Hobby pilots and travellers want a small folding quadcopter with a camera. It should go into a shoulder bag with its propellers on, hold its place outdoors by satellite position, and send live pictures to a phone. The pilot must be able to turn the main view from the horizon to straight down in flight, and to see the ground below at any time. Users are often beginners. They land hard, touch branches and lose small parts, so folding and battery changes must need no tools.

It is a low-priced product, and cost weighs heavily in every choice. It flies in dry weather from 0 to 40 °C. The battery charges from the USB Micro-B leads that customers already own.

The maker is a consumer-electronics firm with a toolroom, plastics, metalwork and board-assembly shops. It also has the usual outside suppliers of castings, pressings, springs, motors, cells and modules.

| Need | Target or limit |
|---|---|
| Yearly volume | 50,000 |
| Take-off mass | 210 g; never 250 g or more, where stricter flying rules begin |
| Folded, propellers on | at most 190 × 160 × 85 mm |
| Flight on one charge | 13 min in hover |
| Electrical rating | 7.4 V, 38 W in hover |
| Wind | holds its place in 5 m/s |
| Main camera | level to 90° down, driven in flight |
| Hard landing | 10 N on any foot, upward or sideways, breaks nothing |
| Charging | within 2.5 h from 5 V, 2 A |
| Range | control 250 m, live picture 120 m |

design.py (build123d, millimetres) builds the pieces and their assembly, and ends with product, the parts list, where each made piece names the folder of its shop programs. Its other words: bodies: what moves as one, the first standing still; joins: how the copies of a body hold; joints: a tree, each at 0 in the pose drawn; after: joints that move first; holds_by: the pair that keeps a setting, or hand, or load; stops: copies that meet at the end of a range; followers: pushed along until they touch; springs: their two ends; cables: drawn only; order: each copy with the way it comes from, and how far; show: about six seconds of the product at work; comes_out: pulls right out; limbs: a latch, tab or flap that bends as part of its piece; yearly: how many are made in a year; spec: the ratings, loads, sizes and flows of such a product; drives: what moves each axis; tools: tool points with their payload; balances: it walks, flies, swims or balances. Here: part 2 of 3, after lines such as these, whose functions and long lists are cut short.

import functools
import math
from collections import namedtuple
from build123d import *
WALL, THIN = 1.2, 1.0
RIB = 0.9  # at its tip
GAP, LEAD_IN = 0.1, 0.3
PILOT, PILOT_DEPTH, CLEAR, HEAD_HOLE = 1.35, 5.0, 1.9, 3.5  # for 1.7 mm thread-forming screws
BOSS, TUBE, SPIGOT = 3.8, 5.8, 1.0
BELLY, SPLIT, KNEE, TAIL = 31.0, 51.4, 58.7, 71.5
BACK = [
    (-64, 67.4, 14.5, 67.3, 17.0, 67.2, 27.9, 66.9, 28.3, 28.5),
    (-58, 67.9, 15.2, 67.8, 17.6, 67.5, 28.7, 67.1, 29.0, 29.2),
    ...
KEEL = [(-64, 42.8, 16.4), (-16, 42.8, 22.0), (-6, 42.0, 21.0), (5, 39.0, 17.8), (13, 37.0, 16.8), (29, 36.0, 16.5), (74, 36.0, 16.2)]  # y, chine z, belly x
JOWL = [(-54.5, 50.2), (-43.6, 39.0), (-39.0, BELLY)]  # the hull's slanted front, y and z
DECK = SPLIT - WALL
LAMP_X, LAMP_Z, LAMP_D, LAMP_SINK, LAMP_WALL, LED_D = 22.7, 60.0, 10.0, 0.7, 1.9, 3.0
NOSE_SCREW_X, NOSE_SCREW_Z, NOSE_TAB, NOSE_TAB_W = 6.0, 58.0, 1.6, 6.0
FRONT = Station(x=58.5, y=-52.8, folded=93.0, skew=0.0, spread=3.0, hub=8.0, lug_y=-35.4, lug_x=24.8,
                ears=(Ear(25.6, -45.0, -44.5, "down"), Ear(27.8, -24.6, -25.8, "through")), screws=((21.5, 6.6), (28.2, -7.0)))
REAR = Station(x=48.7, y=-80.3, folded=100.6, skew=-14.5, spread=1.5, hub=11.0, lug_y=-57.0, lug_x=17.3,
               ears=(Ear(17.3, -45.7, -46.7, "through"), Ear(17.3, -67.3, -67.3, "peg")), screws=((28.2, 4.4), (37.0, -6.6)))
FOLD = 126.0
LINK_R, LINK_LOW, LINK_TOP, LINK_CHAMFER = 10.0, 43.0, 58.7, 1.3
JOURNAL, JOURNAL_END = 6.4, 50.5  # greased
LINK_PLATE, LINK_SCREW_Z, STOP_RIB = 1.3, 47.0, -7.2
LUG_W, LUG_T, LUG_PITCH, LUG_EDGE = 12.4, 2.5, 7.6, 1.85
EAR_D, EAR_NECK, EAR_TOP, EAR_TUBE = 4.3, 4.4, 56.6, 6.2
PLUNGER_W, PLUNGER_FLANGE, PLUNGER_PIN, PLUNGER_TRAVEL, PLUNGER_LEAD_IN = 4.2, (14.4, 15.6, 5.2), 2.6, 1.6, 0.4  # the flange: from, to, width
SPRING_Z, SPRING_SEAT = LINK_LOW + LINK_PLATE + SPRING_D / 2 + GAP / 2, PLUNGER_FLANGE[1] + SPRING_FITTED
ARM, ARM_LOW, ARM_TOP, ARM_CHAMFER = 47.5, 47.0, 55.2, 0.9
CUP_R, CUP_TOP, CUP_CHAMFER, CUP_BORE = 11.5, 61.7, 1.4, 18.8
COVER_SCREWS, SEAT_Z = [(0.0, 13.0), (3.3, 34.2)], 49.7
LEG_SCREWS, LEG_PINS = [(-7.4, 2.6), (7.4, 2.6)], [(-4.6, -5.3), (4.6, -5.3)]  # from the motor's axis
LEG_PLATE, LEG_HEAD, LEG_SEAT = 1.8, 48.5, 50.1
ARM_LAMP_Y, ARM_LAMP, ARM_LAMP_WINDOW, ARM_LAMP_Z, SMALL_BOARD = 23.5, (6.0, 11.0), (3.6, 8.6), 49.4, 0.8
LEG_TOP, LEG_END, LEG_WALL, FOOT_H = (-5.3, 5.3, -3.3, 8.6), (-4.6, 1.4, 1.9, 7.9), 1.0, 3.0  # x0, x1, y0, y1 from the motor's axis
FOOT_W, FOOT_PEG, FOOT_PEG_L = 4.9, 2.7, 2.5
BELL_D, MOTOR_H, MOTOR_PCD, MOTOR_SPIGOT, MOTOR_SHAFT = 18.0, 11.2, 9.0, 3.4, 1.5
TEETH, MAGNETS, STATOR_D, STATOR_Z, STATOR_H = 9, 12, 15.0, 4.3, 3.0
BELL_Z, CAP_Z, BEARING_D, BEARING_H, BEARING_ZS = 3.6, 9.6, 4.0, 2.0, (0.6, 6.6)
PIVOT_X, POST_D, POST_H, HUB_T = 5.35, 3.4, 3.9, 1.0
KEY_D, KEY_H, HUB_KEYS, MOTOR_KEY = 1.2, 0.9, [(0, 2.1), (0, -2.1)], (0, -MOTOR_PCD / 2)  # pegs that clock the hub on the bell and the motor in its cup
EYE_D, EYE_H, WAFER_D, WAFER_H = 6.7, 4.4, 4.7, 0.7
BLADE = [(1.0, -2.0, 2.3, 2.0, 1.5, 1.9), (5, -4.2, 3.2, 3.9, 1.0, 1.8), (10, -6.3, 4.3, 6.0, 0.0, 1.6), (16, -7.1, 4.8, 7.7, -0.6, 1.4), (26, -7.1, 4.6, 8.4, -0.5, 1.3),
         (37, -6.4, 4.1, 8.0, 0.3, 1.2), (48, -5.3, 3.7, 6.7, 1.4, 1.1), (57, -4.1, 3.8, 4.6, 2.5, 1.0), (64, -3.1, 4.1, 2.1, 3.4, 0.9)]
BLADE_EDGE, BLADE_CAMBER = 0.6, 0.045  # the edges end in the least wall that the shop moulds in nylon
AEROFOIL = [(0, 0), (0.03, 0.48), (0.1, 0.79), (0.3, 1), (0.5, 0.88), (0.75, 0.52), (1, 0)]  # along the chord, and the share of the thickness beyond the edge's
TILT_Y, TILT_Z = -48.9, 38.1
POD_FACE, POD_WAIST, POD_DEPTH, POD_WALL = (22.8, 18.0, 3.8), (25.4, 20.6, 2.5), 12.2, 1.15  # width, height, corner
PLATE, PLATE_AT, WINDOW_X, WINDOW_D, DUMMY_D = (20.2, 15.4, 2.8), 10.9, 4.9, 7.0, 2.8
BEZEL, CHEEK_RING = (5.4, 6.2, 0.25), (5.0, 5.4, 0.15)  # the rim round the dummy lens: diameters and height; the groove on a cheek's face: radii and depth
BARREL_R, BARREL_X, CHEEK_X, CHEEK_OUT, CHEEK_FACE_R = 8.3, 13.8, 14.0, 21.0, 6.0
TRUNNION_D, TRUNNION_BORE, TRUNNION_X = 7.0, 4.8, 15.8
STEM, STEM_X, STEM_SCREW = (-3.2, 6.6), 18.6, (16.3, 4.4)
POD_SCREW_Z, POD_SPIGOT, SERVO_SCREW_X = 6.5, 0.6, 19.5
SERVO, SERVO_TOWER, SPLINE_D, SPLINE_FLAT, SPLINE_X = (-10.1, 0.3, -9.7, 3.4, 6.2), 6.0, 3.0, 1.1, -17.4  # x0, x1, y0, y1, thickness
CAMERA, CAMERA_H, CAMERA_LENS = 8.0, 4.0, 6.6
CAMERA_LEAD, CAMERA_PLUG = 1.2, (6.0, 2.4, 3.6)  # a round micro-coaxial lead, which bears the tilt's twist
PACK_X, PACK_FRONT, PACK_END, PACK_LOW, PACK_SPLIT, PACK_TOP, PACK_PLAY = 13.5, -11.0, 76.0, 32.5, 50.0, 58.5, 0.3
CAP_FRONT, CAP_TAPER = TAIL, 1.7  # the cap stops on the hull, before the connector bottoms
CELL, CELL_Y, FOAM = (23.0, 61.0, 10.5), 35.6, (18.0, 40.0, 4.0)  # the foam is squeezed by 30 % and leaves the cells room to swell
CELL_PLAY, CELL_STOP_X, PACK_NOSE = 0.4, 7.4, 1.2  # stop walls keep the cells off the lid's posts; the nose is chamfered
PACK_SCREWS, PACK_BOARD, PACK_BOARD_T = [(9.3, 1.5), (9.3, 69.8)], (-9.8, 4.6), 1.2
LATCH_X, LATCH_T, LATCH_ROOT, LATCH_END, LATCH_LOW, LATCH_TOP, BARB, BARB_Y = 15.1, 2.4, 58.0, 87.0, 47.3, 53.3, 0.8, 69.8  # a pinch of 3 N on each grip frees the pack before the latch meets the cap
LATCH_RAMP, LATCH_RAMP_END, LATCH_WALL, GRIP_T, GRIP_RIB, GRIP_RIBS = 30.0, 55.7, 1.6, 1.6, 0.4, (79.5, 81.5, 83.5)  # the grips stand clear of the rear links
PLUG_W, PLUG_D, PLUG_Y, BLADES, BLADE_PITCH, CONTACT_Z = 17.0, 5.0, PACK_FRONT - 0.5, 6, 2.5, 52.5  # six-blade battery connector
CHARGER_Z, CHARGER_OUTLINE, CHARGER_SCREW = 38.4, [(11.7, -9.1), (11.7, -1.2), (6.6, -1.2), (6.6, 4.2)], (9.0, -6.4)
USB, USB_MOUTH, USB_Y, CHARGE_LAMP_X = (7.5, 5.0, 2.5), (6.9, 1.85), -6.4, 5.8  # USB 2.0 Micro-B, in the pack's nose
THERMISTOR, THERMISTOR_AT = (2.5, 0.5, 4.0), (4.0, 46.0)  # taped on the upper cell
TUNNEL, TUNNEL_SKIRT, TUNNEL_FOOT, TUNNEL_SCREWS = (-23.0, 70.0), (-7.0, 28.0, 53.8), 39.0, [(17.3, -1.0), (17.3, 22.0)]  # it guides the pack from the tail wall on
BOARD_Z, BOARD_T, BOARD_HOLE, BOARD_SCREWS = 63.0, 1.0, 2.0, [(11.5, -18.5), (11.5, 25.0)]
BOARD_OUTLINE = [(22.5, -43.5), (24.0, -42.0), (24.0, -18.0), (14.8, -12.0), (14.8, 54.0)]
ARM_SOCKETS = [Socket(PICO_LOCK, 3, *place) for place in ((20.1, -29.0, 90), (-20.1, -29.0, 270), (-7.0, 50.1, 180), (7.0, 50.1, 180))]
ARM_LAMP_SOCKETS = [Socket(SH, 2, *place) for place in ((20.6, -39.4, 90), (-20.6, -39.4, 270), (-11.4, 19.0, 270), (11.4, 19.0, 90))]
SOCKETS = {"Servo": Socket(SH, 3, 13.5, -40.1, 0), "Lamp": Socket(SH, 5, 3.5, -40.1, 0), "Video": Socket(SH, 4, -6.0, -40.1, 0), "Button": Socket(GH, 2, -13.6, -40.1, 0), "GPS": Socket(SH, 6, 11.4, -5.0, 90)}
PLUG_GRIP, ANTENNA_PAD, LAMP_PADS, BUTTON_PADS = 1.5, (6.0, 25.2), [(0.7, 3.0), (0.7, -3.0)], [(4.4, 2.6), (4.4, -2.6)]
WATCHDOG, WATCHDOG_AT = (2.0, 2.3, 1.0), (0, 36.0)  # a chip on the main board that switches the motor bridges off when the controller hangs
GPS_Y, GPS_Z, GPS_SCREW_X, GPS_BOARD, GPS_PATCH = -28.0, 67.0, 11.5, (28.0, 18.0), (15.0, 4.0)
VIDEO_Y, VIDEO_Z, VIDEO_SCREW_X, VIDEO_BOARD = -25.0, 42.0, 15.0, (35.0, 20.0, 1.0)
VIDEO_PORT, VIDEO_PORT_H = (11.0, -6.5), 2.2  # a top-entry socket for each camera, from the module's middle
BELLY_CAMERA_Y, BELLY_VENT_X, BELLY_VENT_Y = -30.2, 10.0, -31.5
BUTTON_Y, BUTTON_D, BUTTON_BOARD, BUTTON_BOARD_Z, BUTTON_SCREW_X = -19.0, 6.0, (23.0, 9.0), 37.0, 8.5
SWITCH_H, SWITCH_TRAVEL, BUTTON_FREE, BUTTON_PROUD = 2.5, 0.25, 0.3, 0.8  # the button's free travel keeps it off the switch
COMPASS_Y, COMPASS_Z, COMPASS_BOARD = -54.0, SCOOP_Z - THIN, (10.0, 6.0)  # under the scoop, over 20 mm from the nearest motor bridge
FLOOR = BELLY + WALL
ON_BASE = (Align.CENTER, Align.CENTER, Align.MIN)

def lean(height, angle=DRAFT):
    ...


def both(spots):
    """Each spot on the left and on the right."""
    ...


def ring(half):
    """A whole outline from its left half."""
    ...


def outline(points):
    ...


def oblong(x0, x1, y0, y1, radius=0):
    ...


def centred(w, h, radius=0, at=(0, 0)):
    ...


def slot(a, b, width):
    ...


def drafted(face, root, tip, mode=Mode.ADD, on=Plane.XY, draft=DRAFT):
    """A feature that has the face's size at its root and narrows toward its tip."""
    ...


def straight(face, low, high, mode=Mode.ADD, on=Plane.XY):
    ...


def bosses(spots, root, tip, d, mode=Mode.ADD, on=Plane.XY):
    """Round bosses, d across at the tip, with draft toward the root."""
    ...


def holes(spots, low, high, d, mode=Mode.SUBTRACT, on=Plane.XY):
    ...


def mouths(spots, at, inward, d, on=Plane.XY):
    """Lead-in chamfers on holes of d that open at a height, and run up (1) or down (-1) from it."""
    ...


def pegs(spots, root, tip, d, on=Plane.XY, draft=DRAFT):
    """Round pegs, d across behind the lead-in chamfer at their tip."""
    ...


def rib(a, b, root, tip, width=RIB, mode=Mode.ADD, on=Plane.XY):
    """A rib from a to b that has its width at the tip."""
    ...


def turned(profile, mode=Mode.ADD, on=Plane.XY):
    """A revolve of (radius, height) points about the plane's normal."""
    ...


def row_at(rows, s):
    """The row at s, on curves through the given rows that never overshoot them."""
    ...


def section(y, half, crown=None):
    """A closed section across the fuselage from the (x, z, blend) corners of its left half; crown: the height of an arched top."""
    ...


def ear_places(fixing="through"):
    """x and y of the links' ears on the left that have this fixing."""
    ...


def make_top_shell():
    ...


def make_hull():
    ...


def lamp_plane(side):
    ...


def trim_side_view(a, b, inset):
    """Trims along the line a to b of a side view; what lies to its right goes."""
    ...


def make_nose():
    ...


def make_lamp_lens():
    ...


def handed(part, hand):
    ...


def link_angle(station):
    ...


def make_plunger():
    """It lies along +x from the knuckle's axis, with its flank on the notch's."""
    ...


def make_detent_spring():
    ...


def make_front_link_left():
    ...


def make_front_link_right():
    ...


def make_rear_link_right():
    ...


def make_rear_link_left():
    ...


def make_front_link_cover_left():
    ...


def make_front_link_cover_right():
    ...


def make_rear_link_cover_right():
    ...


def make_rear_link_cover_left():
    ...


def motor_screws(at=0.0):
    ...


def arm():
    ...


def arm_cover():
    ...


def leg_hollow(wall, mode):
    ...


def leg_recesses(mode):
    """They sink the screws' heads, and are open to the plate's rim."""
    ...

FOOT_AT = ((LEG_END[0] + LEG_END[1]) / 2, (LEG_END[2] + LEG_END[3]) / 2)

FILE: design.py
@functools.cache
def leg():
    """The leg with the plate that closes the motor's cup, about the motor's axis."""
    top = ARM_LOW + LEG_PLATE
    with BuildPart() as piece:
        straight(centred(2 * CUP_R, 2 * CUP_R), ARM_LOW, top)
        for x, y in LEG_SCREWS:
            straight(slot((x, y), (1.5 * x, 1.5 * y), TUBE + 0.2), top, LEG_SEAT)
        holes([(0, 0)], ARM_LOW, LEG_SEAT, 2 * (CUP_R - WALL - 2 * GAP), Mode.INTERSECT)
        loft([Pos(0, 0, FOOT_H) * oblong(*LEG_END, 0.8), Pos(0, 0, ARM_LOW) * oblong(*LEG_TOP, 1.2)], ruled=True)
        leg_hollow(LEG_WALL, Mode.SUBTRACT)
        leg_recesses(Mode.SUBTRACT)
        holes(LEG_SCREWS, ARM_LOW, LEG_SEAT, CLEAR)
        holes([FOOT_AT], FOOT_H, FOOT_H + FOOT_PEG_L, FOOT_PEG + GAP / 2)
    return piece.part


def make_arm_a():
    return handed(arm(), 1)


def make_arm_b():
    return handed(arm(), -1)


def make_arm_cover_a():
    return handed(arm_cover(), 1)


def make_arm_cover_b():
    return handed(arm_cover(), -1)


def make_leg_a():
    return handed(leg(), 1)


def make_leg_b():
    return handed(leg(), -1)


def make_foot():
    with BuildPart() as foot:
        loft([centred(FOOT_W - 0.3, FOOT_W - 0.3, 0.9), Pos(Z=FOOT_H) * centred(FOOT_W, FOOT_W, 0.9)], ruled=True)
        fillet(foot.edges().group_by(Axis.Z)[0], 0.4)
        holes([(0, 0)], FOOT_H, FOOT_H + FOOT_PEG_L, FOOT_PEG, Mode.ADD)
        chamfer(foot.edges().group_by(Axis.Z)[-1], 0.3)
    return foot.part


def make_arm_lens():
    with BuildPart() as lens:
        straight(centred(*ARM_LAMP_WINDOW, 1), 0, WALL)
        straight(centred(*ARM_LAMP, 0.5), WALL, ARM_LAMP_Z - ARM_LOW)
        straight(centred(ARM_LAMP_WINDOW[0] - 0.2, ARM_LAMP_WINDOW[1] - 0.2, 0.5), WALL + GAP, 3, Mode.SUBTRACT)
    return lens.part


def make_arm_lamp_board():
    with BuildPart() as board:
        with BuildSketch():
            RectangleRounded(*ARM_LAMP, 0.6)
        extrude(amount=SMALL_BOARD)
    return board.part


# Propellers: blade A turns clockwise. A blade points to -y from its pivot

def make_hub():
    pivots = both([(PIVOT_X, 0)])
    with BuildPart() as hub:
        with BuildSketch():
            SlotCenterToCenter(2 * PIVOT_X, 4.4)
            SlotOverall(BELL_D - 1.5, 1.8, rotation=90)
            with Locations(*pivots):
                Circle(EYE_D / 2)
            Circle(MOTOR_SHAFT / 2 + 0.05, mode=Mode.SUBTRACT)
        extrude(amount=HUB_T)
        mouths([(0, 0)], 0, 1, MOTOR_SHAFT + GAP)
        pegs(HUB_KEYS, 0, -KEY_H, KEY_D, draft=0)
        bosses(pivots, HUB_T, HUB_T + POST_H, POST_D - 0.05)
        holes(pivots, 0, HUB_T + POST_H, 1.7)
    return hub.part


def blade_camber(s):
    """Leading edge, highest point and trailing edge of the blade's middle surface, and its thickness."""
    _, x0, z0, x1, z1, thick = row_at(BLADE, s)
    return Vector(x0, -s, z0), Vector((x0 + x1) / 2, -s, (z0 + z1) / 2 + BLADE_CAMBER * (x1 - x0)), Vector(x1, -s, z1), thick


def blade_stations():
    return [BLADE[0][0] + (BLADE[-1][0] - BLADE[0][0]) * k / 17 for k in range(18)]


def blade_bore(mode):
    """It has the post's draft."""
    bosses([(0, 0)], 0, POST_H - 2 * GAP, POST_D + 0.15, mode)


def blade_section(s):
    """A cambered aerofoil with a round nose and a thin trailing edge."""
    lead, middle, trail, thick = blade_camber(s)
    camber = middle - (lead + trail) / 2
    point = lambda u, share, way: lead + (trail - lead) * u + camber * 4 * u * (1 - u) + Vector(0, 0, way * (BLADE_EDGE + (thick - BLADE_EDGE) * share) / 2)
    upper, lower = (Edge.make_spline([point(u, share, way) for u, share in AEROFOIL], parameters=[math.sqrt(u) for u, _ in AEROFOIL]) for way in (1, -1))
    return Wire([upper, Edge.make_line(upper @ 1, lower @ 1), lower, Edge.make_line(lower @ 0, upper @ 0)])


@functools.cache
def blade():
    with BuildPart() as piece:
        Cylinder(EYE_D / 2, EYE_H, align=ON_BASE)
        chamfer(piece.edges().group_by(Axis.Z)[-1], 0.25)
        add(Solid.make_loft([blade_section(s) for s in blade_stations()]))
        blade_bore(Mode.SUBTRACT)
        mouths([(0, 0)], 0, 1, POST_D + 0.3)
        holes([(0, 0)], POST_H - 2 * GAP, EYE_H, WAFER_D + 0.2)
    return piece.part


def make_blade_a():
    return handed(blade(), 1)


def make_blade_b():
    return handed(blade(), -1)


# Camera pod and cheeks

def pod_front_body(inset):
    def ring_at(depth):
        w, h, r = (a + (b - a) * depth / POD_DEPTH for a, b in zip(POD_WAIST, POD_FACE))
        return Plane.XZ.offset(depth) * centred(w - 2 * inset, h - 2 * inset, r - inset)
    return Solid.make_loft([ring_at(-1 if inset else 0).outer_wire(), ring_at(PLATE_AT - inset if inset else POD_DEPTH).outer_wire()], ruled=True)


def pod_back_body(inset):
    w, h, r = POD_WAIST
    x, radius = w / 2 - inset, h / 2 - inset
    with BuildPart() as drum:
        turned([(0, -x - 0.4), (radius, -x), (radius, x), (0, x + 0.4)], on=Plane.YZ)
        fillet(drum.edges().filter_by(GeomType.CIRCLE), r - inset)
    return drum.part


def pod_barrel(keep):
    """Half of the barrel between the cheeks, with the trunnion on its left end."""
    x = BARREL_X
    with BuildPart() as barrel:
        turned([(0, -x), (BARREL_R, 0.3 - x), (BARREL_R, 0.8 - x), (9.5, 2.6 - x), (9.5, x - 2.6), (BARREL_R, x - 0.8), (BARREL_R, x - 0.3), (TRUNNION_D / 2, x),
                (TRUNNION_D / 2, TRUNNION_X - 0.3), (TRUNNION_D / 2 - 0.3, TRUNNION_X), (0, TRUNNION_X)], on=Plane.YZ)
        split(bisect_by=Plane.XZ, keep=keep)
    return barrel.part


def pod_bores(mode):
    holes([(0, 0)], 10, TRUNNION_X + 1, TRUNNION_BORE, mode, Plane.YZ)
    holes([(0, 0)], -BARREL_X - 1, -10, SERVO_TOWER + GAP, mode, Plane.YZ)


POD_SCREWS = [(0, POD_SCREW_Z), (0, -POD_SCREW_Z)]


def make_pod_front():
    with BuildPart() as inside:
        for _, z in POD_SCREWS:
            drafted(slot((0, z), (0, 2 * z), 3.6), PLATE_AT, 0, on=Plane.XZ)
            drafted(centred(10, 1.4, at=(-8, math.copysign(SERVO[4] / 2 + 0.7, z))), PLATE_AT, 4, on=Plane.XZ)
        add(pod_front_body(POD_WALL / 2), mode=Mode.INTERSECT)
    with BuildPart() as front:
        add(pod_front_body(0))
        chamfer(front.edges().group_by(Axis.Y)[0], 0.3)
        add(pod_barrel(Keep.TOP))
        add(pod_front_body(POD_WALL), mode=Mode.SUBTRACT)
        pod_bores(Mode.SUBTRACT)
        add(inside.part)
        pegs(POD_SCREWS, 0, -POD_SPIGOT, 3.0, Plane.XZ, 0)
        holes(POD_SCREWS, -POD_SPIGOT, PILOT_DEPTH, 1.1, on=Plane.XZ)
        straight(centred(PLATE[0] + 0.2, PLATE[1] + 0.2, PLATE[2] + GAP), PLATE_AT, POD_DEPTH, Mode.SUBTRACT, Plane.XZ)
        straight(centred(CAMERA + 0.2, CAMERA + 0.2, at=(WINDOW_X, 0)), PLATE_AT - THIN - 0.5, PLATE_AT, Mode.SUBTRACT, Plane.XZ)
    return front.part


def pod_counterbores(mode):
    bosses(POD_SCREWS, -12, -POD_SPIGOT - THIN, 3.0, mode, Plane.XZ)


def make_pod_back():
    with BuildPart() as inside:
        for _, z in POD_SCREWS:
            drafted(slot((0, z), (0, 2 * z), 5.7), -11, 0, on=Plane.XZ)
        drafted(centred(1.6, 5, at=(SERVO[1] + 0.7, 0)), -11, 1.5, on=Plane.XZ)
        drafted(centred(1.5, 5, at=(-6, 0)), -11, -SERVO[3], on=Plane.XZ)
        add(pod_back_body(POD_WALL / 2), mode=Mode.INTERSECT)
    with BuildPart() as back:
        add(pod_back_body(0))
        split(bisect_by=Plane.XZ, keep=Keep.BOTTOM)
        add(pod_barrel(Keep.BOTTOM))
        add(pod_back_body(POD_WALL), mode=Mode.SUBTRACT)
        pod_bores(Mode.SUBTRACT)
        add(inside.part)
        pod_counterbores(Mode.SUBTRACT)
        holes(POD_SCREWS, -POD_SPIGOT, 0, 3.1, on=Plane.XZ)
        holes(POD_SCREWS, -3, 0, 1.6, on=Plane.XZ)
    return back.part


def make_faceplate():
    with BuildPart() as plate:
        with BuildSketch():
            RectangleRounded(*PLATE)
        extrude(amount=WALL)
        with Locations((WINDOW_X, 0, WALL)):
            CounterSinkHole(WINDOW_D / 2 - GAP, WINDOW_D / 2 + 0.2, counter_sink_angle=90)
        with Locations((-WINDOW_X, 0, WALL)):
            CounterSinkHole(DUMMY_D / 2, BEZEL[0] / 2, counter_sink_angle=155)
        inner, outer, high = BEZEL
        turned([(inner / 2 + GAP / 2, WALL), (outer / 2, WALL), (outer / 2 - GAP / 2, WALL + high), (inner / 2 + GAP, WALL + high)], on=Plane((-WINDOW_X, 0, 0)))
    return plate.part


def make_dummy_lens():
    with BuildPart() as lens:
        Cylinder(DUMMY_D / 2 - 0.05, 1.4, align=ON_BASE)
        fillet(lens.edges().group_by(Axis.Z)[-1], 0.5)
    return lens.part


def spline(d):
    """The servo output's section: round with a flat."""
    with BuildSketch() as shape:
        Circle(d / 2)
        with Locations((0, SPLINE_FLAT + (d - SPLINE_D) / 2 + 1)):
            Rectangle(d, 2, mode=Mode.SUBTRACT)
    return shape.face()


def cheek_pilot(mode):
    holes([STEM_SCREW], DECK - TILT_Z - 4.5, DECK - TILT_Z, PILOT, mode)


def cheek_drum(inset, mode):
    shoulder, face = CHEEK_OUT - (BARREL_R - CHEEK_FACE_R) - 0.4 * inset, CHEEK_OUT - inset
    turned([(0, CHEEK_X), (BARREL_R - inset, CHEEK_X), (BARREL_R - inset - GAP, shoulder), (CHEEK_FACE_R - 0.4 * inset, face), (0, face)], mode, Plane.YZ)


def cheek_channel(mode):
    drafted(oblong(-2, 2, 2.8, DECK - TILT_Z + 1), CHEEK_X, STEM_X - 1.1, mode, Plane.YZ)


def servo_counterbore(mode):
    bosses([(0, 0)], CHEEK_OUT + 1, SERVO_SCREW_X, 3.0, mode, Plane.YZ)


def cheek(driven):
    top, back = DECK - TILT_Z, CHEEK_OUT - WALL
    with BuildPart() as piece:
        cheek_drum(0, Mode.ADD)
        fillet(piece.edges().filter_by(GeomType.CIRCLE).sort_by(Axis.X)[1:], 1.0)
        drafted(oblong(*STEM, 3, top), CHEEK_X, STEM_X, on=Plane.YZ)
        cheek_drum(WALL, Mode.SUBTRACT)
        inner, outer, deep = CHEEK_RING
        turned([(inner, CHEEK_OUT), (inner + GAP, CHEEK_OUT - deep), (outer - GAP, CHEEK_OUT - deep), (outer, CHEEK_OUT)], Mode.SUBTRACT, Plane.YZ)
        bosses([(0, 0)], back, CHEEK_X, SPLINE_D + 2.6 if driven else TRUNNION_D + 2.2, on=Plane.YZ)
        if driven:  # the servo's output is keyed by its flat and screwed against the socket's floor
            straight(spline(SPLINE_D + GAP), CHEEK_X, -SPLINE_X, Mode.SUBTRACT, Plane.YZ)
            mouths([(0, 0)], CHEEK_X, 1, SPLINE_D + GAP, Plane.YZ)
            holes([(0, 0)], -SPLINE_X, CHEEK_OUT, 1.6, on=Plane.YZ)
            servo_counterbore(Mode.SUBTRACT)
        else:
            bosses([(0, 0)], CHEEK_X, back, TRUNNION_D + GAP, Mode.SUBTRACT, Plane.YZ)
            straight(slot((0.3, -2), (0.3, 2), 1.0), CHEEK_OUT - 0.25, CHEEK_OUT, Mode.SUBTRACT, Plane.YZ)
        cheek_channel(Mode.SUBTRACT)
        cheek_pilot(Mode.SUBTRACT)
    return piece.part


def make_cheek_left():
    return handed(cheek(False), 1)


def make_cheek_right():
    return handed(cheek(True), -1)


# Battery

def pack_plan(inset=0.0):
    return oblong(inset - PACK_X, PACK_X - inset, PACK_FRONT + inset, PACK_END - WALL - inset, 2 - inset)


def pack_posts(width, root, tip):
    """A post in each corner of the case, joined to both of its walls at the tail."""
    for x, y in both(PACK_SCREWS):
        out = math.copysign(5, x)
        drafted(slot((x, y), (x + out, y), width) if y < CELL_Y else oblong(*sorted((x - out * width / 10, x + out)), y - width / 2, y + 8, 2.5), root, tip)


def tray_notches(mode):
    for x, _ in both(PACK_SCREWS[1:]):
        straight(centred(5.2, 4, at=(x, PACK_END - 1.5)), PACK_SPLIT - PACK_BOARD_T, PACK_SPLIT + 1, mode)


def tray_corings(mode):
    bosses(both(PACK_SCREWS), PACK_LOW - 1, PACK_SPLIT - PACK_BOARD_T - PILOT_DEPTH - WALL, 1.8, mode)


def charge_windows(reach, mode):
    """For the USB plug and the charge lamp, through the tray's nose."""
    top, inner, outer = CHARGER_Z + SMALL_BOARD, -PACK_FRONT - THIN - 0.4, reach - PACK_FRONT
    straight(centred(USB[0] + 0.5, USB[2] + 0.5, 0.6, (0, top + USB[2] / 2)), inner, outer, mode, Plane.XZ)
    holes([(CHARGE_LAMP_X, top + 0.6)], inner, outer, 1.4, mode, Plane.XZ)


def latch_outline():
    """From the ramp at its root, past the barb, to a ribbed grip with a lip to pull on."""
    wall, face, grip = PACK_X - 0.5, LATCH_X + LATCH_T, LATCH_X + GRIP_T
    ramp = [(wall, LATCH_RAMP_END - (face - wall) / math.tan(math.radians(LATCH_RAMP))), (face, LATCH_RAMP_END)]
    barb = [(face, BARB_Y - 4.4), (face + BARB, BARB_Y - 0.6), (face + BARB, BARB_Y), (face, BARB_Y), (face, PACK_END), (grip, PACK_END + 2)]
    ribs = [point for y in GRIP_RIBS for point in ((grip, y - 0.5), (grip + GRIP_RIB, y - 0.2), (grip + GRIP_RIB, y + 0.2), (grip, y + 0.5))]
    lip = [(grip, LATCH_END - 1.8), (face, LATCH_END - 1.3), (face, LATCH_END - 0.4), (face - 0.4, LATCH_END)]
    return [*ramp, *barb, *ribs, *lip, (LATCH_X, LATCH_END), (LATCH_X, LATCH_ROOT + 0.6), (LATCH_X - 0.6, LATCH_ROOT), (wall, LATCH_ROOT)]


def make_battery_tray():
    seat, ends = PACK_SPLIT - PACK_BOARD_T, [CELL_Y + way * (CELL[1] / 2 + CELL_PLAY + RIB / 2) for way in (-1, 1)]
    with BuildPart() as inside:
        bosses(both(PACK_SCREWS), PACK_LOW, seat, BOSS)
        bosses(both([CHARGER_SCREW]), PACK_LOW, CHARGER_Z, BOSS)
        holes(both([CHARGER_SCREW]), PACK_LOW, CHARGER_Z, PILOT)
        for side in (1, -1):
            # The cells' stop walls, which also tie the posts, and a thicker wall behind each latch's root
            for (x, y), end in zip(PACK_SCREWS, ends):
                rib((side * CELL_STOP_X, end), (side * PACK_X, end), PACK_LOW, seat)
                rib((side * x, y), (side * x, end + math.copysign(0.6, y - end)), PACK_LOW, seat, 2 * RIB)
            drafted(oblong(*sorted((side * (PACK_X - LATCH_WALL - lean(PACK_SPLIT - PACK_LOW)), side * (PACK_X + 1))), LATCH_RAMP_END - 13, ends[1]), PACK_LOW, PACK_SPLIT)
        drafted(pack_plan(THIN / 2), PACK_SPLIT, PACK_LOW + THIN / 2, Mode.INTERSECT)
    with BuildPart() as tray:
        drafted(pack_plan(), PACK_SPLIT, PACK_LOW)
        chamfer(tray.edges().group_by(Axis.Z)[0], 0.5)
        drafted(pack_plan(THIN), PACK_SPLIT, PACK_LOW + THIN, Mode.SUBTRACT)
        add(inside.part)
        holes(both(PACK_SCREWS), seat - PILOT_DEPTH, seat, PILOT)
        tray_corings(Mode.SUBTRACT)
        tray_notches(Mode.SUBTRACT)
        charge_windows(1, Mode.SUBTRACT)
        for side in (1, -1):
            straight(outline([(side * x, y) for x, y in latch_outline()]), LATCH_LOW, LATCH_TOP)
        straight(oblong(-LATCH_X, LATCH_X, PACK_FRONT, PACK_END), PACK_SPLIT, LATCH_TOP, Mode.SUBTRACT)
    return tray.part


def lid_notch(mode):
    drafted(centred(PLUG_W + 0.4, 4, at=(0, PACK_FRONT)), PACK_SPLIT - 1, PACK_SPLIT + PLUG_D + GAP, mode)


def lid_counterbores(mode):
    bosses(both(PACK_SCREWS), PACK_TOP + 1, PACK_SPLIT + THIN, HEAD_HOLE, mode)


@functools.cache
def lid_body(inset=0.0):
    """The lid, whose nose is ramped to find the bay, or what lies inset within it."""
    with BuildPart() as body:
        drafted(pack_plan(inset), PACK_SPLIT, PACK_TOP - inset)
        trim_side_view((PACK_FRONT + 2.5 * PACK_NOSE, PACK_TOP), (PACK_FRONT, PACK_TOP - PACK_NOSE), inset)
    return body.part


def make_battery_lid():
    with BuildPart() as inside:
        pack_posts(TUBE, PACK_TOP, PACK_SPLIT)
        add(lid_body(THIN / 2), mode=Mode.INTERSECT)
    with BuildPart() as lid:
        add(lid_body())
        add(lid_body(THIN), mode=Mode.SUBTRACT)
        add(inside.part)
        lid_counterbores(Mode.SUBTRACT)
        holes(both(PACK_SCREWS), PACK_SPLIT, PACK_TOP, CLEAR)
        lid_notch(Mode.SUBTRACT)
    return lid.part


def cap_body(inset):
    _, crown, xr, zr, *_, knee, edge = row_at(BACK, TAIL)
    _, chine, belly = row_at(KEEL, TAIL)
    wires = []
    for y in (CAP_FRONT - bool(inset), PACK_END - inset):
        t = (y - CAP_FRONT) / (PACK_END - CAP_FRONT)
        x, drop, rise = CAP_TAPER * t + 1.08 * inset, 0.4 * t + inset, 0.4 * t + inset
        wires.append(section(y, [(xr - x + 0.5 * inset + 0.3, zr - drop, 0.6), (knee - x, KNEE - 0.3 * drop, 1.0), (edge - x - 0.3, chine + 0.4 * rise, 0.8), (belly - x + 0.6 * inset, BELLY + rise - 0.3, 1.2)], crown - drop))
    return Solid.make_loft(wires, ruled=True)


def cap_lug_holes(mode, low, high):
    holes(both(PACK_SCREWS[1:]), low, high, CLEAR, mode)


def make_battery_cap():
    seat, back = PACK_SPLIT - PACK_BOARD_T, PACK_END - WALL
    with BuildPart() as cap:
        add(cap_body(0))
        add(cap_body(WALL), mode=Mode.SUBTRACT)
        for x, y in both(PACK_SCREWS[1:]):
            drafted(centred(4.8, PACK_BOARD_T, at=(x, seat + PACK_BOARD_T / 2)), -back, 2.2 - y, on=Plane.XZ)
            straight(oblong(*sorted((math.copysign(LATCH_X - 1.9, x), math.copysign(LATCH_X + LATCH_T + 0.4, x))), LATCH_LOW - 0.3, LATCH_TOP + 0.3), -PACK_END, -back, Mode.SUBTRACT, Plane.XZ)
        cap_lug_holes(Mode.SUBTRACT, seat, PACK_SPLIT)
    return cap.part


def tunnel_room(inset, mode):
    """The battery's way under the main board, wider by the wall less inset."""
    x, top = PACK_X + PACK_PLAY + THIN - inset, PACK_TOP + PACK_PLAY + THIN - inset
    past = 3 * (inset == THIN)
    grown = lean(top - TUNNEL_FOOT)
    drafted(oblong(-x - grown, x + grown, TUNNEL[0] - past, TUNNEL[1] + past), TUNNEL_FOOT, top, mode)


def tunnel_notches(mode):
    front, rear, z = TUNNEL_SKIRT
    straight(outline([(TUNNEL[0] - 5, TUNNEL_FOOT - 1), (front + 1, TUNNEL_FOOT - 1), (front, TUNNEL_FOOT + 4), (TUNNEL[0] + 2, z), (TUNNEL[0] - 5, z)]), -22, 22, mode, Plane.YZ)
    for start, end in ((TUNNEL_SCREWS[0][1] + 6, TUNNEL_SCREWS[1][1] - 6), (rear, TUNNEL[1] + 5)):
        drafted(oblong(-22, 22, start, end), TUNNEL_FOOT - 1, z, mode)


def tunnel_lead_in(mode):
    roof, end, x = PACK_TOP + PACK_PLAY, TUNNEL[1], PACK_X + PACK_PLAY
    straight(outline([(end - 2, roof - 1), (end + 2, roof - 1), (end + 2, roof + THIN / 2), (end, roof + THIN / 2), (end - 2, roof)]), -x, x, mode, Plane.YZ)


def make_battery_tunnel():
    roof = PACK_TOP + PACK_PLAY
    with BuildPart() as tunnel:
        for _, y in TUNNEL_SCREWS:
            drafted(centred(2 * TUNNEL_SCREWS[0][0] + 4, 7, at=(0, y)), TUNNEL_FOOT, TUNNEL_FOOT + 5)
            drafted(centred(2 * TUNNEL_SCREWS[0][0] + 6, 4.4, at=(0, y)), TUNNEL_FOOT + 6, TUNNEL_FOOT + WALL, Mode.SUBTRACT)
        tunnel_room(0, Mode.ADD)
        tunnel_room(THIN, Mode.SUBTRACT)
        tunnel_notches(Mode.SUBTRACT)
        holes(both(TUNNEL_SCREWS), TUNNEL_FOOT, TUNNEL_FOOT + WALL, CLEAR)
        bosses(both(BOARD_SCREWS), roof + THIN, BOARD_Z, BOSS)
        holes(both(BOARD_SCREWS), roof, BOARD_Z, PILOT)
        # The plug's opening, the rib that backs the plug, and vents
        back = PLUG_Y - PLUG_D - GAP
        straight(oblong(-PLUG_W / 2 - 0.2, PLUG_W / 2 + 0.2, back, PACK_FRONT + 6), roof, roof + THIN, Mode.SUBTRACT)
        drafted(oblong(-PACK_X - 1, PACK_X + 1, back - 1.4, back), roof, TUNNEL_SKIRT[2])
        with BuildSketch(Plane.XY.offset(roof)):
            with Locations((0, 26)):
                with GridLocations(1, 14, 1, 4):
                    RectangleRounded(16, 11, 2)
        extrude(amount=THIN, mode=Mode.SUBTRACT)
        tunnel_lead_in(Mode.SUBTRACT)
    return tunnel.part

def make_power_button():
    with BuildPart() as button:
        r, flange, face, tip = BUTTON_D / 2, BUTTON_D / 2 + THIN, -WALL - BUTTON_PROUD, BUTTON_BOARD_Z - SWITCH_H - BUTTON_FREE - FLOOR
        turned([(0, face + 0.2), (r - 0.3, face), (r, face + 0.3), (r, 0), (flange, 0), (flange, THIN), (1.3, THIN), (1.1, tip), (0, tip)])
    return button.part


# Circuit boards

def make_main_board():
    with BuildPart() as board:
        with BuildSketch():
            Polygon(*ring(BOARD_OUTLINE), align=None)
            with Locations(*both(BOARD_SCREWS)):
                Circle(BOARD_HOLE / 2, mode=Mode.SUBTRACT)
        extrude(amount=BOARD_T)
    return board.part


def make_battery_board():
    with BuildPart() as board:
        with BuildSketch():
            with Locations((0, sum(PACK_BOARD) / 2)):
                RectangleRounded(2 * (PACK_X - WALL), PACK_BOARD[1] - PACK_BOARD[0], 1)
            with Locations(*both(PACK_SCREWS[:1])):
                Circle(BOARD_HOLE / 2, mode=Mode.SUBTRACT)
        extrude(amount=PACK_BOARD_T)
    return board.part


def make_charger_board():
    with BuildPart() as board:
        with BuildSketch() as plan:
            Polygon(*ring(CHARGER_OUTLINE), align=None)
            fillet(plan.vertices(), 0.8)
            with Locations(*both([CHARGER_SCREW])):
                Circle(BOARD_HOLE / 2, mode=Mode.SUBTRACT)
        extrude(amount=SMALL_BOARD)
    return board.part


def make_button_board():
    with BuildPart() as board:
        with BuildSketch():
            RectangleRounded(*BUTTON_BOARD, 1)
            with Locations(*both([(BUTTON_SCREW_X, 0)])):
                Circle(BOARD_HOLE / 2, mode=Mode.SUBTRACT)
        extrude(amount=SMALL_BOARD)
    return board.part


# Bought parts

def cross_recess(top, across, depth):
    for angle in (0, 90):
        loft([Plane.XY.offset(top + GAP) * Rot(Z=angle) * centred(across, across / 5), Plane.XY.offset(top - depth) * Rot(Z=angle) * centred(across / 3, across / 5)], ruled=True, mode=Mode.SUBTRACT)


def pan_screw(d, length, head, high, point, tip):
    with BuildPart() as screw:
        turned([(0, -length), (tip / 2, -length), (d / 2, point - length), (d / 2, 0), (head / 2, 0), (head / 2, high), (0, high)])
        fillet(screw.edges().group_by(Axis.Z)[-1].filter_by(GeomType.CIRCLE), 0.4 * high)
        cross_recess(high, 0.55 * head, 0.7 * high)
    return screw.part


def make_screw():
    return pan_screw(1.7, 5, 3.2, 1.4, 1.36, 0.3)


def make_lug_screw():
    return pan_screw(1.7, 7, 3.2, 1.4, 1.36, 0.3)


def make_battery_screw():
    return pan_screw(1.7, 6, 3.2, 1.4, 1.36, 0.3)


def make_ear_screw():
    return pan_screw(1.7, 12, 3.2, 1.4, 1.36, 0.3)


def make_pod_screw():
    return pan_screw(1.4, 5, 2.7, 1.16, 1.12, 0.3)


def make_motor_screw():
    return pan_screw(1.6, 3, 3.2, 1.3, 0.2, 1.2)


def make_blade_screw():
    with BuildPart() as screw:
        turned([(0, -7), (0.6, -7), (0.8, -6.8), (0.8, 0), (WAFER_D / 2, 0), (WAFER_D / 2, WAFER_H - 0.15), (WAFER_D / 2 - 0.15, WAFER_H), (0, WAFER_H)])
        cross_recess(WAFER_H, 2.4, 0.8)
    return screw.part


def make_motor_base():
    with BuildPart() as base:
        top = BEARING_ZS[1] + BEARING_H
        turned([(1.2, -0.8), (MOTOR_SPIGOT / 2, -0.8), (MOTOR_SPIGOT / 2, 0), (6.2, 0), (6.2, 2.4), (3.1, 2.4), (3.1, STATOR_Z), (2.7, STATOR_Z), (2.7, top), (BEARING_D / 2, top), (BEARING_D / 2, BEARING_ZS[1]),
                (1.5, BEARING_ZS[1]), (1.5, BEARING_ZS[0] + BEARING_H), (BEARING_D / 2, BEARING_ZS[0] + BEARING_H), (BEARING_D / 2, BEARING_ZS[0]), (1.2, BEARING_ZS[0])])
        holes(motor_screws(), 0, 2.4, 1.6)
        holes([MOTOR_KEY], 0, 2.4, KEY_D + GAP)
    return base.part


def make_motor_stator():
    with BuildPart() as stator:
        with BuildSketch(Plane.XY.offset(STATOR_Z)):
            Circle(STATOR_D / 2)
            Circle(STATOR_D / 2 - 0.6, mode=Mode.SUBTRACT)
            with PolarLocations(STATOR_D / 2, TEETH, 90 + 180 / TEETH):
                Rectangle(3, 1, mode=Mode.SUBTRACT)
            with PolarLocations(5.2, TEETH, 90):
                Rectangle(4, 1.2)
            Circle(3.5)
            Circle(2.7, mode=Mode.SUBTRACT)
        extrude(amount=STATOR_H)
    return stator.part


def make_motor_winding():
    """Nine coils on the teeth, and the ring of wire that joins them."""
    middle = STATOR_Z + STATOR_H / 2
    with BuildPart() as coil:
        loft([Plane.YZ.offset(x) * centred(w, h, 0.9, (0, middle)) for x, w, h in ((3.6, 2.3, 5.2), (6.6, 3.4, 5.6))], ruled=True)
        straight(centred(1.2, STATOR_H, at=(0, middle)), 3, 7, Mode.SUBTRACT, Plane.YZ)
    with BuildPart() as winding:
        with PolarLocations(0, TEETH, 90):
            add(coil.part)
        turned([(4.4, STATOR_Z - 1.5), (5.4, STATOR_Z - 1.5), (5.4, STATOR_Z - 0.6), (4.4, STATOR_Z - 0.6)])
    return winding.part


def make_motor_bearing():
    with BuildPart() as bearing:  # 681X, 1.5 x 4 x 2
        Cylinder(BEARING_D / 2, BEARING_H, align=ON_BASE)
        holes([(0, 0)], 0, BEARING_H, MOTOR_SHAFT)
    return bearing.part


def make_motor_bell():
    r, pivots = BELL_D / 2, both([(PIVOT_X, 0)])
    with BuildPart() as bell:
        turned([(r - 0.4, BELL_Z), (r, BELL_Z), (r, CAP_Z - GAP), (r - GAP, CAP_Z), (r, CAP_Z + GAP), (r, MOTOR_H - 0.4), (r - 0.4, MOTOR_H), (r - 1.2, MOTOR_H), (r - 1.2, CAP_Z), (r - 0.4, CAP_Z)])
        with BuildSketch(Plane.XY.offset(CAP_Z + 0.4)):
            Rectangle(BELL_D - 2, 2.4)
            Rectangle(1.6, BELL_D - 2)
            Circle(3.3)
        extrude(amount=MOTOR_H - CAP_Z - 0.4)
        holes(pivots, CAP_Z - 0.8, MOTOR_H, 3.6, Mode.ADD)
        holes(pivots, CAP_Z - 0.8, MOTOR_H, 1.6)
        holes(HUB_KEYS, CAP_Z, MOTOR_H, KEY_D + GAP)
        # Shaft, with its collar above the bearings and its clip below them
        holes([(0, 0)], -0.4, MOTOR_H + HUB_T, MOTOR_SHAFT, Mode.ADD)
        holes([(0, 0)], BEARING_ZS[1] + BEARING_H, MOTOR_H, 2.2, Mode.ADD)
        holes([(0, 0)], BEARING_ZS[0] - 0.4, BEARING_ZS[0] - 0.05, 2.2, Mode.ADD)
    return bell.part


def make_motor_magnets():
    with BuildPart() as magnets:
        outer, inner = BELL_D / 2 - 0.4, STATOR_D / 2 + 0.15
        turned([(inner, STATOR_Z - 0.4), (outer, STATOR_Z - 0.4), (outer, STATOR_Z + STATOR_H + 0.4), (inner, STATOR_Z + STATOR_H + 0.4)])
        with PolarLocations(inner, MAGNETS):
            Box(1, 0.7, 20, mode=Mode.SUBTRACT)
    return magnets.part


def make_servo_case():
    with BuildPart() as case:
        straight(oblong(*SERVO[:4]), -SERVO[4] / 2, SERVO[4] / 2)
        holes([(0, 0)], 0.2 - BARREL_X, SERVO[0], SERVO_TOWER, Mode.ADD, Plane.YZ)
        holes([(0, 0)], -BARREL_X, SERVO[0], SPLINE_D + 0.05, on=Plane.YZ)
    return case.part


def make_servo_output():
    with BuildPart() as output:
        holes([(0, 0)], -BARREL_X, SERVO[0], SPLINE_D, Mode.ADD, Plane.YZ)
        straight(spline(SPLINE_D), SPLINE_X, -BARREL_X, on=Plane.YZ)
        chamfer(output.edges().group_by(Axis.X)[0], LEAD_IN)
        holes([(0, 0)], SPLINE_X, -BARREL_X, 1.1, on=Plane.YZ)
    return output.part


def make_camera():
    """It looks along +z; the front of its body is z = 0."""
    with BuildPart() as camera:
        straight(centred(CAMERA, CAMERA), -CAMERA_H, 0)
        r = CAMERA_LENS / 2
        turned([(0, 0), (r, 0), (r, 0.9), (r - 0.5, 0.9), (r - 0.7, 0.5), (1.9, 0.5), (1.9, 0.8), (1.5, 0.8), (1.2, 0.4), (0.7, 0.7), (0, 0.8)])
    return camera.part


def make_nose_lamp():
    with BuildPart() as lamp:
        holes([(0, 0)], 1, 5.16, LED_D, Mode.ADD)
        fillet(lamp.edges().group_by(Axis.Z)[-1], 1.45)
        holes([(0, 0)], 0, 1, 3.8, Mode.ADD)
        for x in (1.25, -1.25):
            straight(centred(0.5, 0.5, at=(x, 0)), -4, 0)
    return lamp.part


def make_gps_module():
    with BuildPart() as module:
        straight(centred(*GPS_BOARD, 1), 0, SMALL_BOARD)
        holes(both([(GPS_SCREW_X, 0)]), 0, SMALL_BOARD, CLEAR)
        straight(centred(GPS_PATCH[0], GPS_PATCH[0], 1.5), SMALL_BOARD, SMALL_BOARD + GPS_PATCH[1])
    return module.part


def make_compass_module():
    """It hangs under z = 0."""
    with BuildPart() as module:
        straight(centred(*COMPASS_BOARD, 0.5), -SMALL_BOARD, 0)
        straight(centred(3, 3), -SMALL_BOARD - 0.9, -SMALL_BOARD)
    return module.part


def make_watchdog():
    w, l, h = WATCHDOG
    with BuildPart() as watchdog:
        straight(centred(w, l), 0, h)
    return watchdog.part


def make_thermistor():
    """It lies on y = 0 and faces ahead."""
    w, t, h = THERMISTOR
    with BuildPart() as thermistor:
        straight(centred(w, h, 1), 0, t, on=Plane.XZ)
    return thermistor.part


def make_usb_socket():
    """Its mouth looks to -y."""
    (w, l, h), front = USB, 3.2
    with BuildPart() as socket:
        straight(centred(w, h, 0.5, (0, h / 2)), front - l, front, on=Plane.XZ)
        straight(centred(*USB_MOUTH, 0.3, (0, h / 2)), front - 3.5, front, Mode.SUBTRACT, Plane.XZ)
        straight(centred(5, 0.6, at=(0, h / 2 + 0.3)), front - 3.5, front - 0.8, on=Plane.XZ)
    return socket.part


def make_foam_pad():
    """It hangs under z = 0, and has its free thickness."""
    with BuildPart() as pad:
        straight(centred(*FOAM[:2]), -FOAM[2], 0)
    return pad.part


def make_shield_foil():
    with BuildPart() as foil:
        Box(GPS_BOARD[1], GPS_BOARD[1], GAP, align=ON_BASE)
    return foil.part


def camera_plug_section(more=0.0):
    """It is keyed by two cut corners."""
    x, y = CAMERA_PLUG[0] / 2 + more, CAMERA_PLUG[1] / 2 + more
    return outline(ring([(x, -y), (x, y - 0.6), (x - 0.6, y)]))


def make_video_module():
    with BuildPart() as module:
        w, l, t = VIDEO_BOARD
        straight(centred(w, l, 1), 0, t)
        holes(both([(VIDEO_SCREW_X, 0)]), 0, t, CLEAR)
        straight(centred(18, 12, 0.5, (-2, 2.5)), t, t + 2)
        for at in both([VIDEO_PORT]):
            straight(centred(CAMERA_PLUG[0] + 1.4, CAMERA_PLUG[1] + 1.4, at=at), t, t + VIDEO_PORT_H)
            straight(Pos(*at) * camera_plug_section(), t + 0.5, t + VIDEO_PORT_H, Mode.SUBTRACT)
    return module.part


def make_camera_plug():
    with BuildPart() as plug:
        straight(camera_plug_section(0.01), 0, CAMERA_PLUG[2])
        chamfer(plug.edges().group_by(Axis.Z)[0], LEAD_IN)
    return plug.part


def make_cell():
    with BuildPart() as cell:
        Box(*CELL, align=ON_BASE)
        fillet(cell.edges().filter_by(Axis.Y), 1.5)
    return cell.part


def contact_blades(thick, high, length, mode):
    with Locations((0, length / 2, 0)):
        with GridLocations(BLADE_PITCH, 1, BLADES, 1):
            Box(thick, length, high, mode=mode)


def make_battery_plug():
    """Its blades point to +y from the origin."""
    with BuildPart() as plug:
        straight(oblong(-PLUG_W / 2, PLUG_W / 2, -PLUG_D, 0), -PLUG_D / 2, BOARD_Z - CONTACT_Z)
        contact_blades(0.6, 3, 4.5, Mode.ADD)
    return plug.part


def make_battery_socket():
    with BuildPart() as socket:
        straight(oblong(-PLUG_W / 2, PLUG_W / 2, 0, 6), -PLUG_D / 2, PLUG_D / 2)
        contact_blades(0.6, 3.4, 5, Mode.SUBTRACT)
    return socket.part


def plug_section(socket, more=0.0):
    """It is keyed by two cut corners."""
    x, top = (socket.ways - 1) * socket.series.pitch / 2 + 1 + more, socket.series.height - 0.4 + more
    return outline(ring([(x, 0.4 - more), (x, top - 0.5), (x - 0.5, top)]))


def make_socket(socket):
    series = socket.series
    half = ((socket.ways - 1) * series.pitch + series.ends) / 2
    with BuildPart() as body:
        straight(oblong(-half, half, series.mouth, series.back), 0, series.height)
        straight(plug_section(socket), 1 - series.back, -series.mouth, Mode.SUBTRACT, Plane.XZ)
    return body.part


def make_plug(socket):
    series = socket.series
    with BuildPart() as plug:
        straight(plug_section(socket, 0.01), 1 - series.back, -series.mouth, on=Plane.XZ)
        straight(plug_section(socket, 0.3), -series.mouth, PLUG_GRIP - series.mouth, on=Plane.XZ)
    return plug.part


def make_switch_body():
    """It hangs under its board, which is z = 0."""
    with BuildPart() as body:
        straight(centred(4.2, 3.2), -1.8, 0)
        holes([(0, 0)], -1.8, -1.2 + SWITCH_TRAVEL, 2.25)
    return body.part


def make_switch_stem():
    with BuildPart() as stem:
        holes([(0, 0)], -SWITCH_H, -1.2, 2.2, Mode.ADD)
    return stem.part


# Where things lie

Corner = namedtuple("Corner", "name station turn hand")
CORNERS = [Corner("front left", FRONT, 0, 1), Corner("front right", FRONT, 0, -1), Corner("rear right", REAR, 180, 1), Corner("rear left", REAR, 180, -1)]
A_CORNERS, B_CORNERS = CORNERS[0::2], CORNERS[1::2]
UPWARD = Rot(X=180)  # a screw that is driven from below
FORWARD = Rot(X=-90)  # a screw that is driven from behind
FACING = Rot(X=90)  # +z looks ahead
FACE_DOWN = Rot(Y=180)  # a board whose parts hang under it
POD = Pos(0, TILT_Y, TILT_Z)
BATTERY_BOARD, BUTTON_BOARD_AT, ARM_LAMP_BOARD = Pos(Z=PACK_SPLIT) * FACE_DOWN, Pos(0, BUTTON_Y, BUTTON_BOARD_Z + SMALL_BOARD) * FACE_DOWN, Pos(0, ARM_LAMP_Y, ARM_LAMP_Z + SMALL_BOARD) * FACE_DOWN

CHARGER_TOP, CELL_FRONT = CHARGER_Z + SMALL_BOARD, CELL_Y - CELL[1] / 2
CAMERA_PLUGS = [Pos(x, VIDEO_Y + y, VIDEO_Z + VIDEO_BOARD[2] + 0.5) for x, y in both([VIDEO_PORT])]


def knuckle_at(c):
    return Rot(Z=c.turn) * Pos(c.hand * c.station.x, c.station.y)


def link_at(c):
    return knuckle_at(c) * Rot(Z=c.hand * link_angle(c.station))


def arm_at(c):
    return knuckle_at(c) * Rot(Z=c.hand * (c.station.folded - 90))


def detent_at(c):
    """Its x runs along the plunger, away from the knuckle."""
    return knuckle_at(c) * Rot(Z=90 + c.hand * (c.station.folded - FOLD + 90))


def motor_at(c):
    return arm_at(c) * Pos(0, ARM, ARM_TOP)


def rotor_at(c):
    return motor_at(c) * Rot(Z=c.hand * (c.station.hub + 90 - c.station.folded))


def pivots_at(c):
    return [rotor_at(c) * Pos(x, 0, MOTOR_H + HUB_T) * Rot(Z=-c.hand * c.station.hub) for x in (c.hand * PIVOT_X, -c.hand * PIVOT_X)]


def spot(c, x, y, z):
    return Pos(c.hand * x, y, z)


def socket_at(socket):
    return Pos(socket.x, socket.y, BOARD_Z + BOARD_T) * Rot(Z=socket.turn)


def lug_screws_at(c):
    return [Rot(Z=c.turn) * spot(c, c.station.lug_x, c.station.lug_y + k * LUG_PITCH / 2, LINK_LOW + LUG_T) for k in (1, -1)]


if __name__ == "__main__":
    screw, lug_screw, ear_screw, pod_screw, motor_screw, blade_screw = make_screw(), make_lug_screw(), make_ear_screw(), make_pod_screw(), make_motor_screw(), make_blade_screw()
    arm_a, arm_b, cover_a, cover_b, leg_a, leg_b = make_arm_a(), make_arm_b(), make_arm_cover_a(), make_arm_cover_b(), make_leg_a(), make_leg_b()
    blade_a, blade_b, hub, foot, arm_lens, lamp_board = make_blade_a(), make_blade_b(), make_hub(), make_foot(), make_arm_lens(), make_arm_lamp_board()
    base, stator, winding, bearing, bell, magnets = make_motor_base(), make_motor_stator(), make_motor_winding(), make_motor_bearing(), make_motor_bell(), make_motor_magnets()
    lamp_lens, nose_lamp, camera, camera_plug, cell = make_lamp_lens(), make_nose_lamp(), make_camera(), make_camera_plug(), make_cell()
    plunger, spring, battery_screw = make_plunger(), make_detent_spring(), make_battery_screw()
    arm_socket, arm_plug, lamp_socket, lamp_plug = make_socket(ARM_SOCKETS[0]), make_plug(ARM_SOCKETS[0]), make_socket(ARM_LAMP_SOCKETS[0]), make_plug(ARM_LAMP_SOCKETS[0])
    assembly = Compound(children=[
        Location() * make_hull(),  # Hull-1
        Location() * make_top_shell(),  # Top shell-1
        Location() * make_nose(),  # Nose-1
        *[lamp_plane(side).location * Pos(Z=-LAMP_SINK) * lamp_lens for side in (1, -1)],  # Lamp lens
        *[lamp_plane(side).location * Pos(Z=-LAMP_WALL - 1) * nose_lamp for side in (1, -1)],  # Nose lamp
        *[Pos(x, JOWL[0][0] + NOSE_TAB, z) * FORWARD * screw for x, z in both([(NOSE_SCREW_X, NOSE_SCREW_Z)])],  # Nose screw
        *[Pos(x, y, DECK - SPIGOT) * UPWARD * ear_screw for x, y in both(ear_places())],  # Shell screw
        *[Pos(x, y, EAR_TOP) * ear_screw for x, y in both(ear_places("down"))],  # Ear screw
        link_at(CORNERS[0]) * make_front_link_left(),  # Front link left-1
        link_at(CORNERS[1]) * make_front_link_right(),  # Front link right-1
        link_at(CORNERS[2]) * make_rear_link_right(),  # Rear link right-1
        link_at(CORNERS[3]) * make_rear_link_left(),  # Rear link left-1
        link_at(CORNERS[0]) * make_front_link_cover_left(),  # Front link cover left-1
        link_at(CORNERS[1]) * make_front_link_cover_right(),  # Front link cover right-1
        link_at(CORNERS[2]) * make_rear_link_cover_right(),  # Rear link cover right-1
        link_at(CORNERS[3]) * make_rear_link_cover_left(),  # Rear link cover left-1
        *[link_at(c) * Pos(Z=JOURNAL_END + WALL) * lug_screw for c in CORNERS],  # Knuckle screw
        *[link_at(c) * spot(c, x, y, LINK_SCREW_Z - WALL) * UPWARD * screw for c in CORNERS for x, y in c.station.screws],  # Link screw
        *[detent_at(c) * plunger for c in CORNERS],  # Plunger
        *[detent_at(c) * Pos(PLUNGER_FLANGE[1], 0, SPRING_Z) * Rot(Y=90) * spring for c in CORNERS],  # Detent spring
        *[place * lug_screw for c in CORNERS for place in lug_screws_at(c)],  # Lug screw
        *[arm_at(c) * arm_a for c in A_CORNERS],  # Arm A
        *[arm_at(c) * arm_b for c in B_CORNERS],  # Arm B
        *[arm_at(c) * cover_a for c in A_CORNERS],  # Arm cover A
        *[arm_at(c) * cover_b for c in B_CORNERS],  # Arm cover B
        *[arm_at(c) * Pos(Y=ARM) * leg_a for c in A_CORNERS],  # Leg A
        *[arm_at(c) * Pos(Y=ARM) * leg_b for c in B_CORNERS],  # Leg B
        *[arm_at(c) * Pos(Y=ARM) * spot(c, *FOOT_AT, 0) * foot for c in CORNERS],  # Foot
        *[arm_at(c) * Pos(0, ARM_LAMP_Y, ARM_LOW) * arm_lens for c in CORNERS],  # Arm lens
        *[arm_at(c) * ARM_LAMP_BOARD * lamp_board for c in CORNERS],  # Arm lamp board
        *[arm_at(c) * spot(c, x, y, SEAT_Z - WALL) * UPWARD * screw for c in CORNERS for x, y in COVER_SCREWS],  # Cover screw
        *[arm_at(c) * spot(c, x, y + ARM, LEG_HEAD) * UPWARD * screw for c in CORNERS for x, y in LEG_SCREWS],  # Leg screw
        *[motor_at(c) * base for c in CORNERS],  # Motor base
        *[motor_at(c) * stator for c in CORNERS],  # Motor stator
        *[motor_at(c) * winding for c in CORNERS],  # Motor winding
        *[motor_at(c) * Pos(Z=z) * bearing for c in CORNERS for z in BEARING_ZS],  # Motor bearing
        *[rotor_at(c) * bell for c in CORNERS],  # Motor bell
        *[rotor_at(c) * magnets for c in CORNERS],  # Motor magnets
        *[motor_at(c) * Pos(x, y, -WALL) * UPWARD * motor_screw for c in CORNERS for x, y in motor_screws()],  # Motor screw
        *[rotor_at(c) * Pos(Z=MOTOR_H) * hub for c in CORNERS],  # Hub
        *[place * Pos(Z=GAP) * blade_a for c in A_CORNERS for place in pivots_at(c)],  # Blade A
        *[place * Pos(Z=GAP) * blade_b for c in B_CORNERS for place in pivots_at(c)],  # Blade B
        *[place * Pos(Z=POST_H) * blade_screw for c in CORNERS for place in pivots_at(c)],  # Blade screw
        POD * make_pod_front(),  # Pod front-1
        POD * make_pod_back(),  # Pod back-1
        POD * Pos(Y=-PLATE_AT) * FACING * make_faceplate(),  # Faceplate-1
        POD * Pos(-WINDOW_X, -PLATE_AT) * FACING * make_dummy_lens(),  # Dummy lens-1
        POD * Pos(WINDOW_X, -PLATE_AT) * FACING * camera,  # Camera-1
        Pos(0, BELLY_CAMERA_Y, FLOOR) * UPWARD * camera,  # Camera-2
        *[place * camera_plug for place in CAMERA_PLUGS],  # Camera plug
        POD * make_servo_case(),  # Servo case-1
        POD * make_servo_output(),  # Servo output-1
        *[POD * Pos(x, POD_SPIGOT + THIN, z) * FORWARD * pod_screw for x, z in POD_SCREWS],  # Pod screw
        POD * make_cheek_left(),  # Cheek left-1
        POD * make_cheek_right(),  # Cheek right-1
        POD * Pos(-SERVO_SCREW_X) * Rot(Y=-90) * pod_screw,  # Servo screw-1
        *[Pos(x, TILT_Y + y, SPLIT) * screw for x, y in both([STEM_SCREW])],  # Cheek screw
        Location() * make_battery_tunnel(),  # Battery tunnel-1
        *[Pos(x, y, TUNNEL_FOOT + WALL) * screw for x, y in both(TUNNEL_SCREWS)],  # Tunnel screw
        Pos(Z=BOARD_Z) * make_main_board(),  # Main board-1
        *[Pos(x, y, BOARD_Z + BOARD_T) * screw for x, y in both(BOARD_SCREWS)],  # Board screw
        Pos(0, PLUG_Y, CONTACT_Z) * make_battery_plug(),  # Battery plug-1
        Pos(*WATCHDOG_AT, BOARD_Z + BOARD_T) * make_watchdog(),  # Watchdog-1
        *[socket_at(socket) * arm_socket for socket in ARM_SOCKETS],  # Arm socket
        *[socket_at(socket) * arm_plug for socket in ARM_SOCKETS],  # Arm plug
        *[socket_at(socket) * lamp_socket for socket in ARM_LAMP_SOCKETS],  # Arm lamp socket
        *[socket_at(socket) * lamp_plug for socket in ARM_LAMP_SOCKETS],  # Arm lamp plug
        socket_at(SOCKETS["Servo"]) * make_socket(SOCKETS["Servo"]),  # Servo socket-1
        socket_at(SOCKETS["Servo"]) * make_plug(SOCKETS["Servo"]),  # Servo plug-1
        socket_at(SOCKETS["Lamp"]) * make_socket(SOCKETS["Lamp"]),  # Lamp socket-1
        socket_at(SOCKETS["Lamp"]) * make_plug(SOCKETS["Lamp"]),  # Lamp plug-1
        socket_at(SOCKETS["Video"]) * make_socket(SOCKETS["Video"]),  # Video socket-1
        socket_at(SOCKETS["Video"]) * make_plug(SOCKETS["Video"]),  # Video plug-1
        socket_at(SOCKETS["Button"]) * make_socket(SOCKETS["Button"]),  # Button socket-1
        socket_at(SOCKETS["Button"]) * make_plug(SOCKETS["Button"]),  # Button plug-1
        socket_at(SOCKETS["GPS"]) * make_socket(SOCKETS["GPS"]),  # GPS socket-1
        socket_at(SOCKETS["GPS"]) * make_plug(SOCKETS["GPS"]),  # GPS plug-1
        Pos(0, GPS_Y, GPS_Z) * make_gps_module(),  # GPS module-1
        Pos(0, GPS_Y, GPS_Z - GAP) * make_shield_foil(),  # Shield foil-1
        Pos(0, COMPASS_Y, COMPASS_Z) * make_compass_module(),  # Compass module-1
        *[Pos(x, y, GPS_Z) * UPWARD * screw for x, y in both([(GPS_SCREW_X, GPS_Y)])],  # GPS screw
        Pos(0, VIDEO_Y, VIDEO_Z) * make_video_module(),  # Video module-1
        *[Pos(x, y, VIDEO_Z + VIDEO_BOARD[2]) * screw for x, y in both([(VIDEO_SCREW_X, VIDEO_Y)])],  # Video screw
        Pos(0, BUTTON_Y, FLOOR) * make_power_button(),  # Power button-1
        BUTTON_BOARD_AT * make_button_board(),  # Button board-1
        Pos(0, BUTTON_Y, BUTTON_BOARD_Z) * make_switch_body(),  # Switch body-1
        Pos(0, BUTTON_Y, BUTTON_BOARD_Z) * make_switch_stem(),  # Switch stem-1
        *[Pos(x, y, BUTTON_BOARD_Z + SMALL_BOARD) * screw for x, y in both([(BUTTON_SCREW_X, BUTTON_Y)])],  # Button screw
        Location() * make_battery_tray(),  # Battery tray-1
        Location() * make_battery_lid(),  # Battery lid-1
        Location() * make_battery_cap(),  # Battery cap-1
        BATTERY_BOARD * make_battery_board(),  # Battery board-1
        Pos(0, PACK_FRONT, CONTACT_Z) * make_battery_socket(),  # Battery socket-1
        *[Pos(0, CELL_Y, PACK_LOW + THIN + k * CELL[2]) * cell for k in (0, 1)],  # Cell
        Pos(0, CELL_Y, PACK_TOP - THIN) * make_foam_pad(),  # Foam pad-1
        *[Pos(x, y, PACK_SPLIT + THIN) * battery_screw for x, y in both(PACK_SCREWS)],  # Battery screw
        Pos(Z=CHARGER_Z) * make_charger_board(),  # Charger board-1
        Pos(0, USB_Y, CHARGER_TOP) * make_usb_socket(),  # USB socket-1
        *[Pos(x, y, CHARGER_TOP) * screw for x, y in both([CHARGER_SCREW])],  # Charger screw
        Pos(THERMISTOR_AT[0], CELL_FRONT, THERMISTOR_AT[1]) * make_thermistor(),  # Thermistor-1
    ])


def xyz(place):
    return [round(v, 2) for v in place.position]
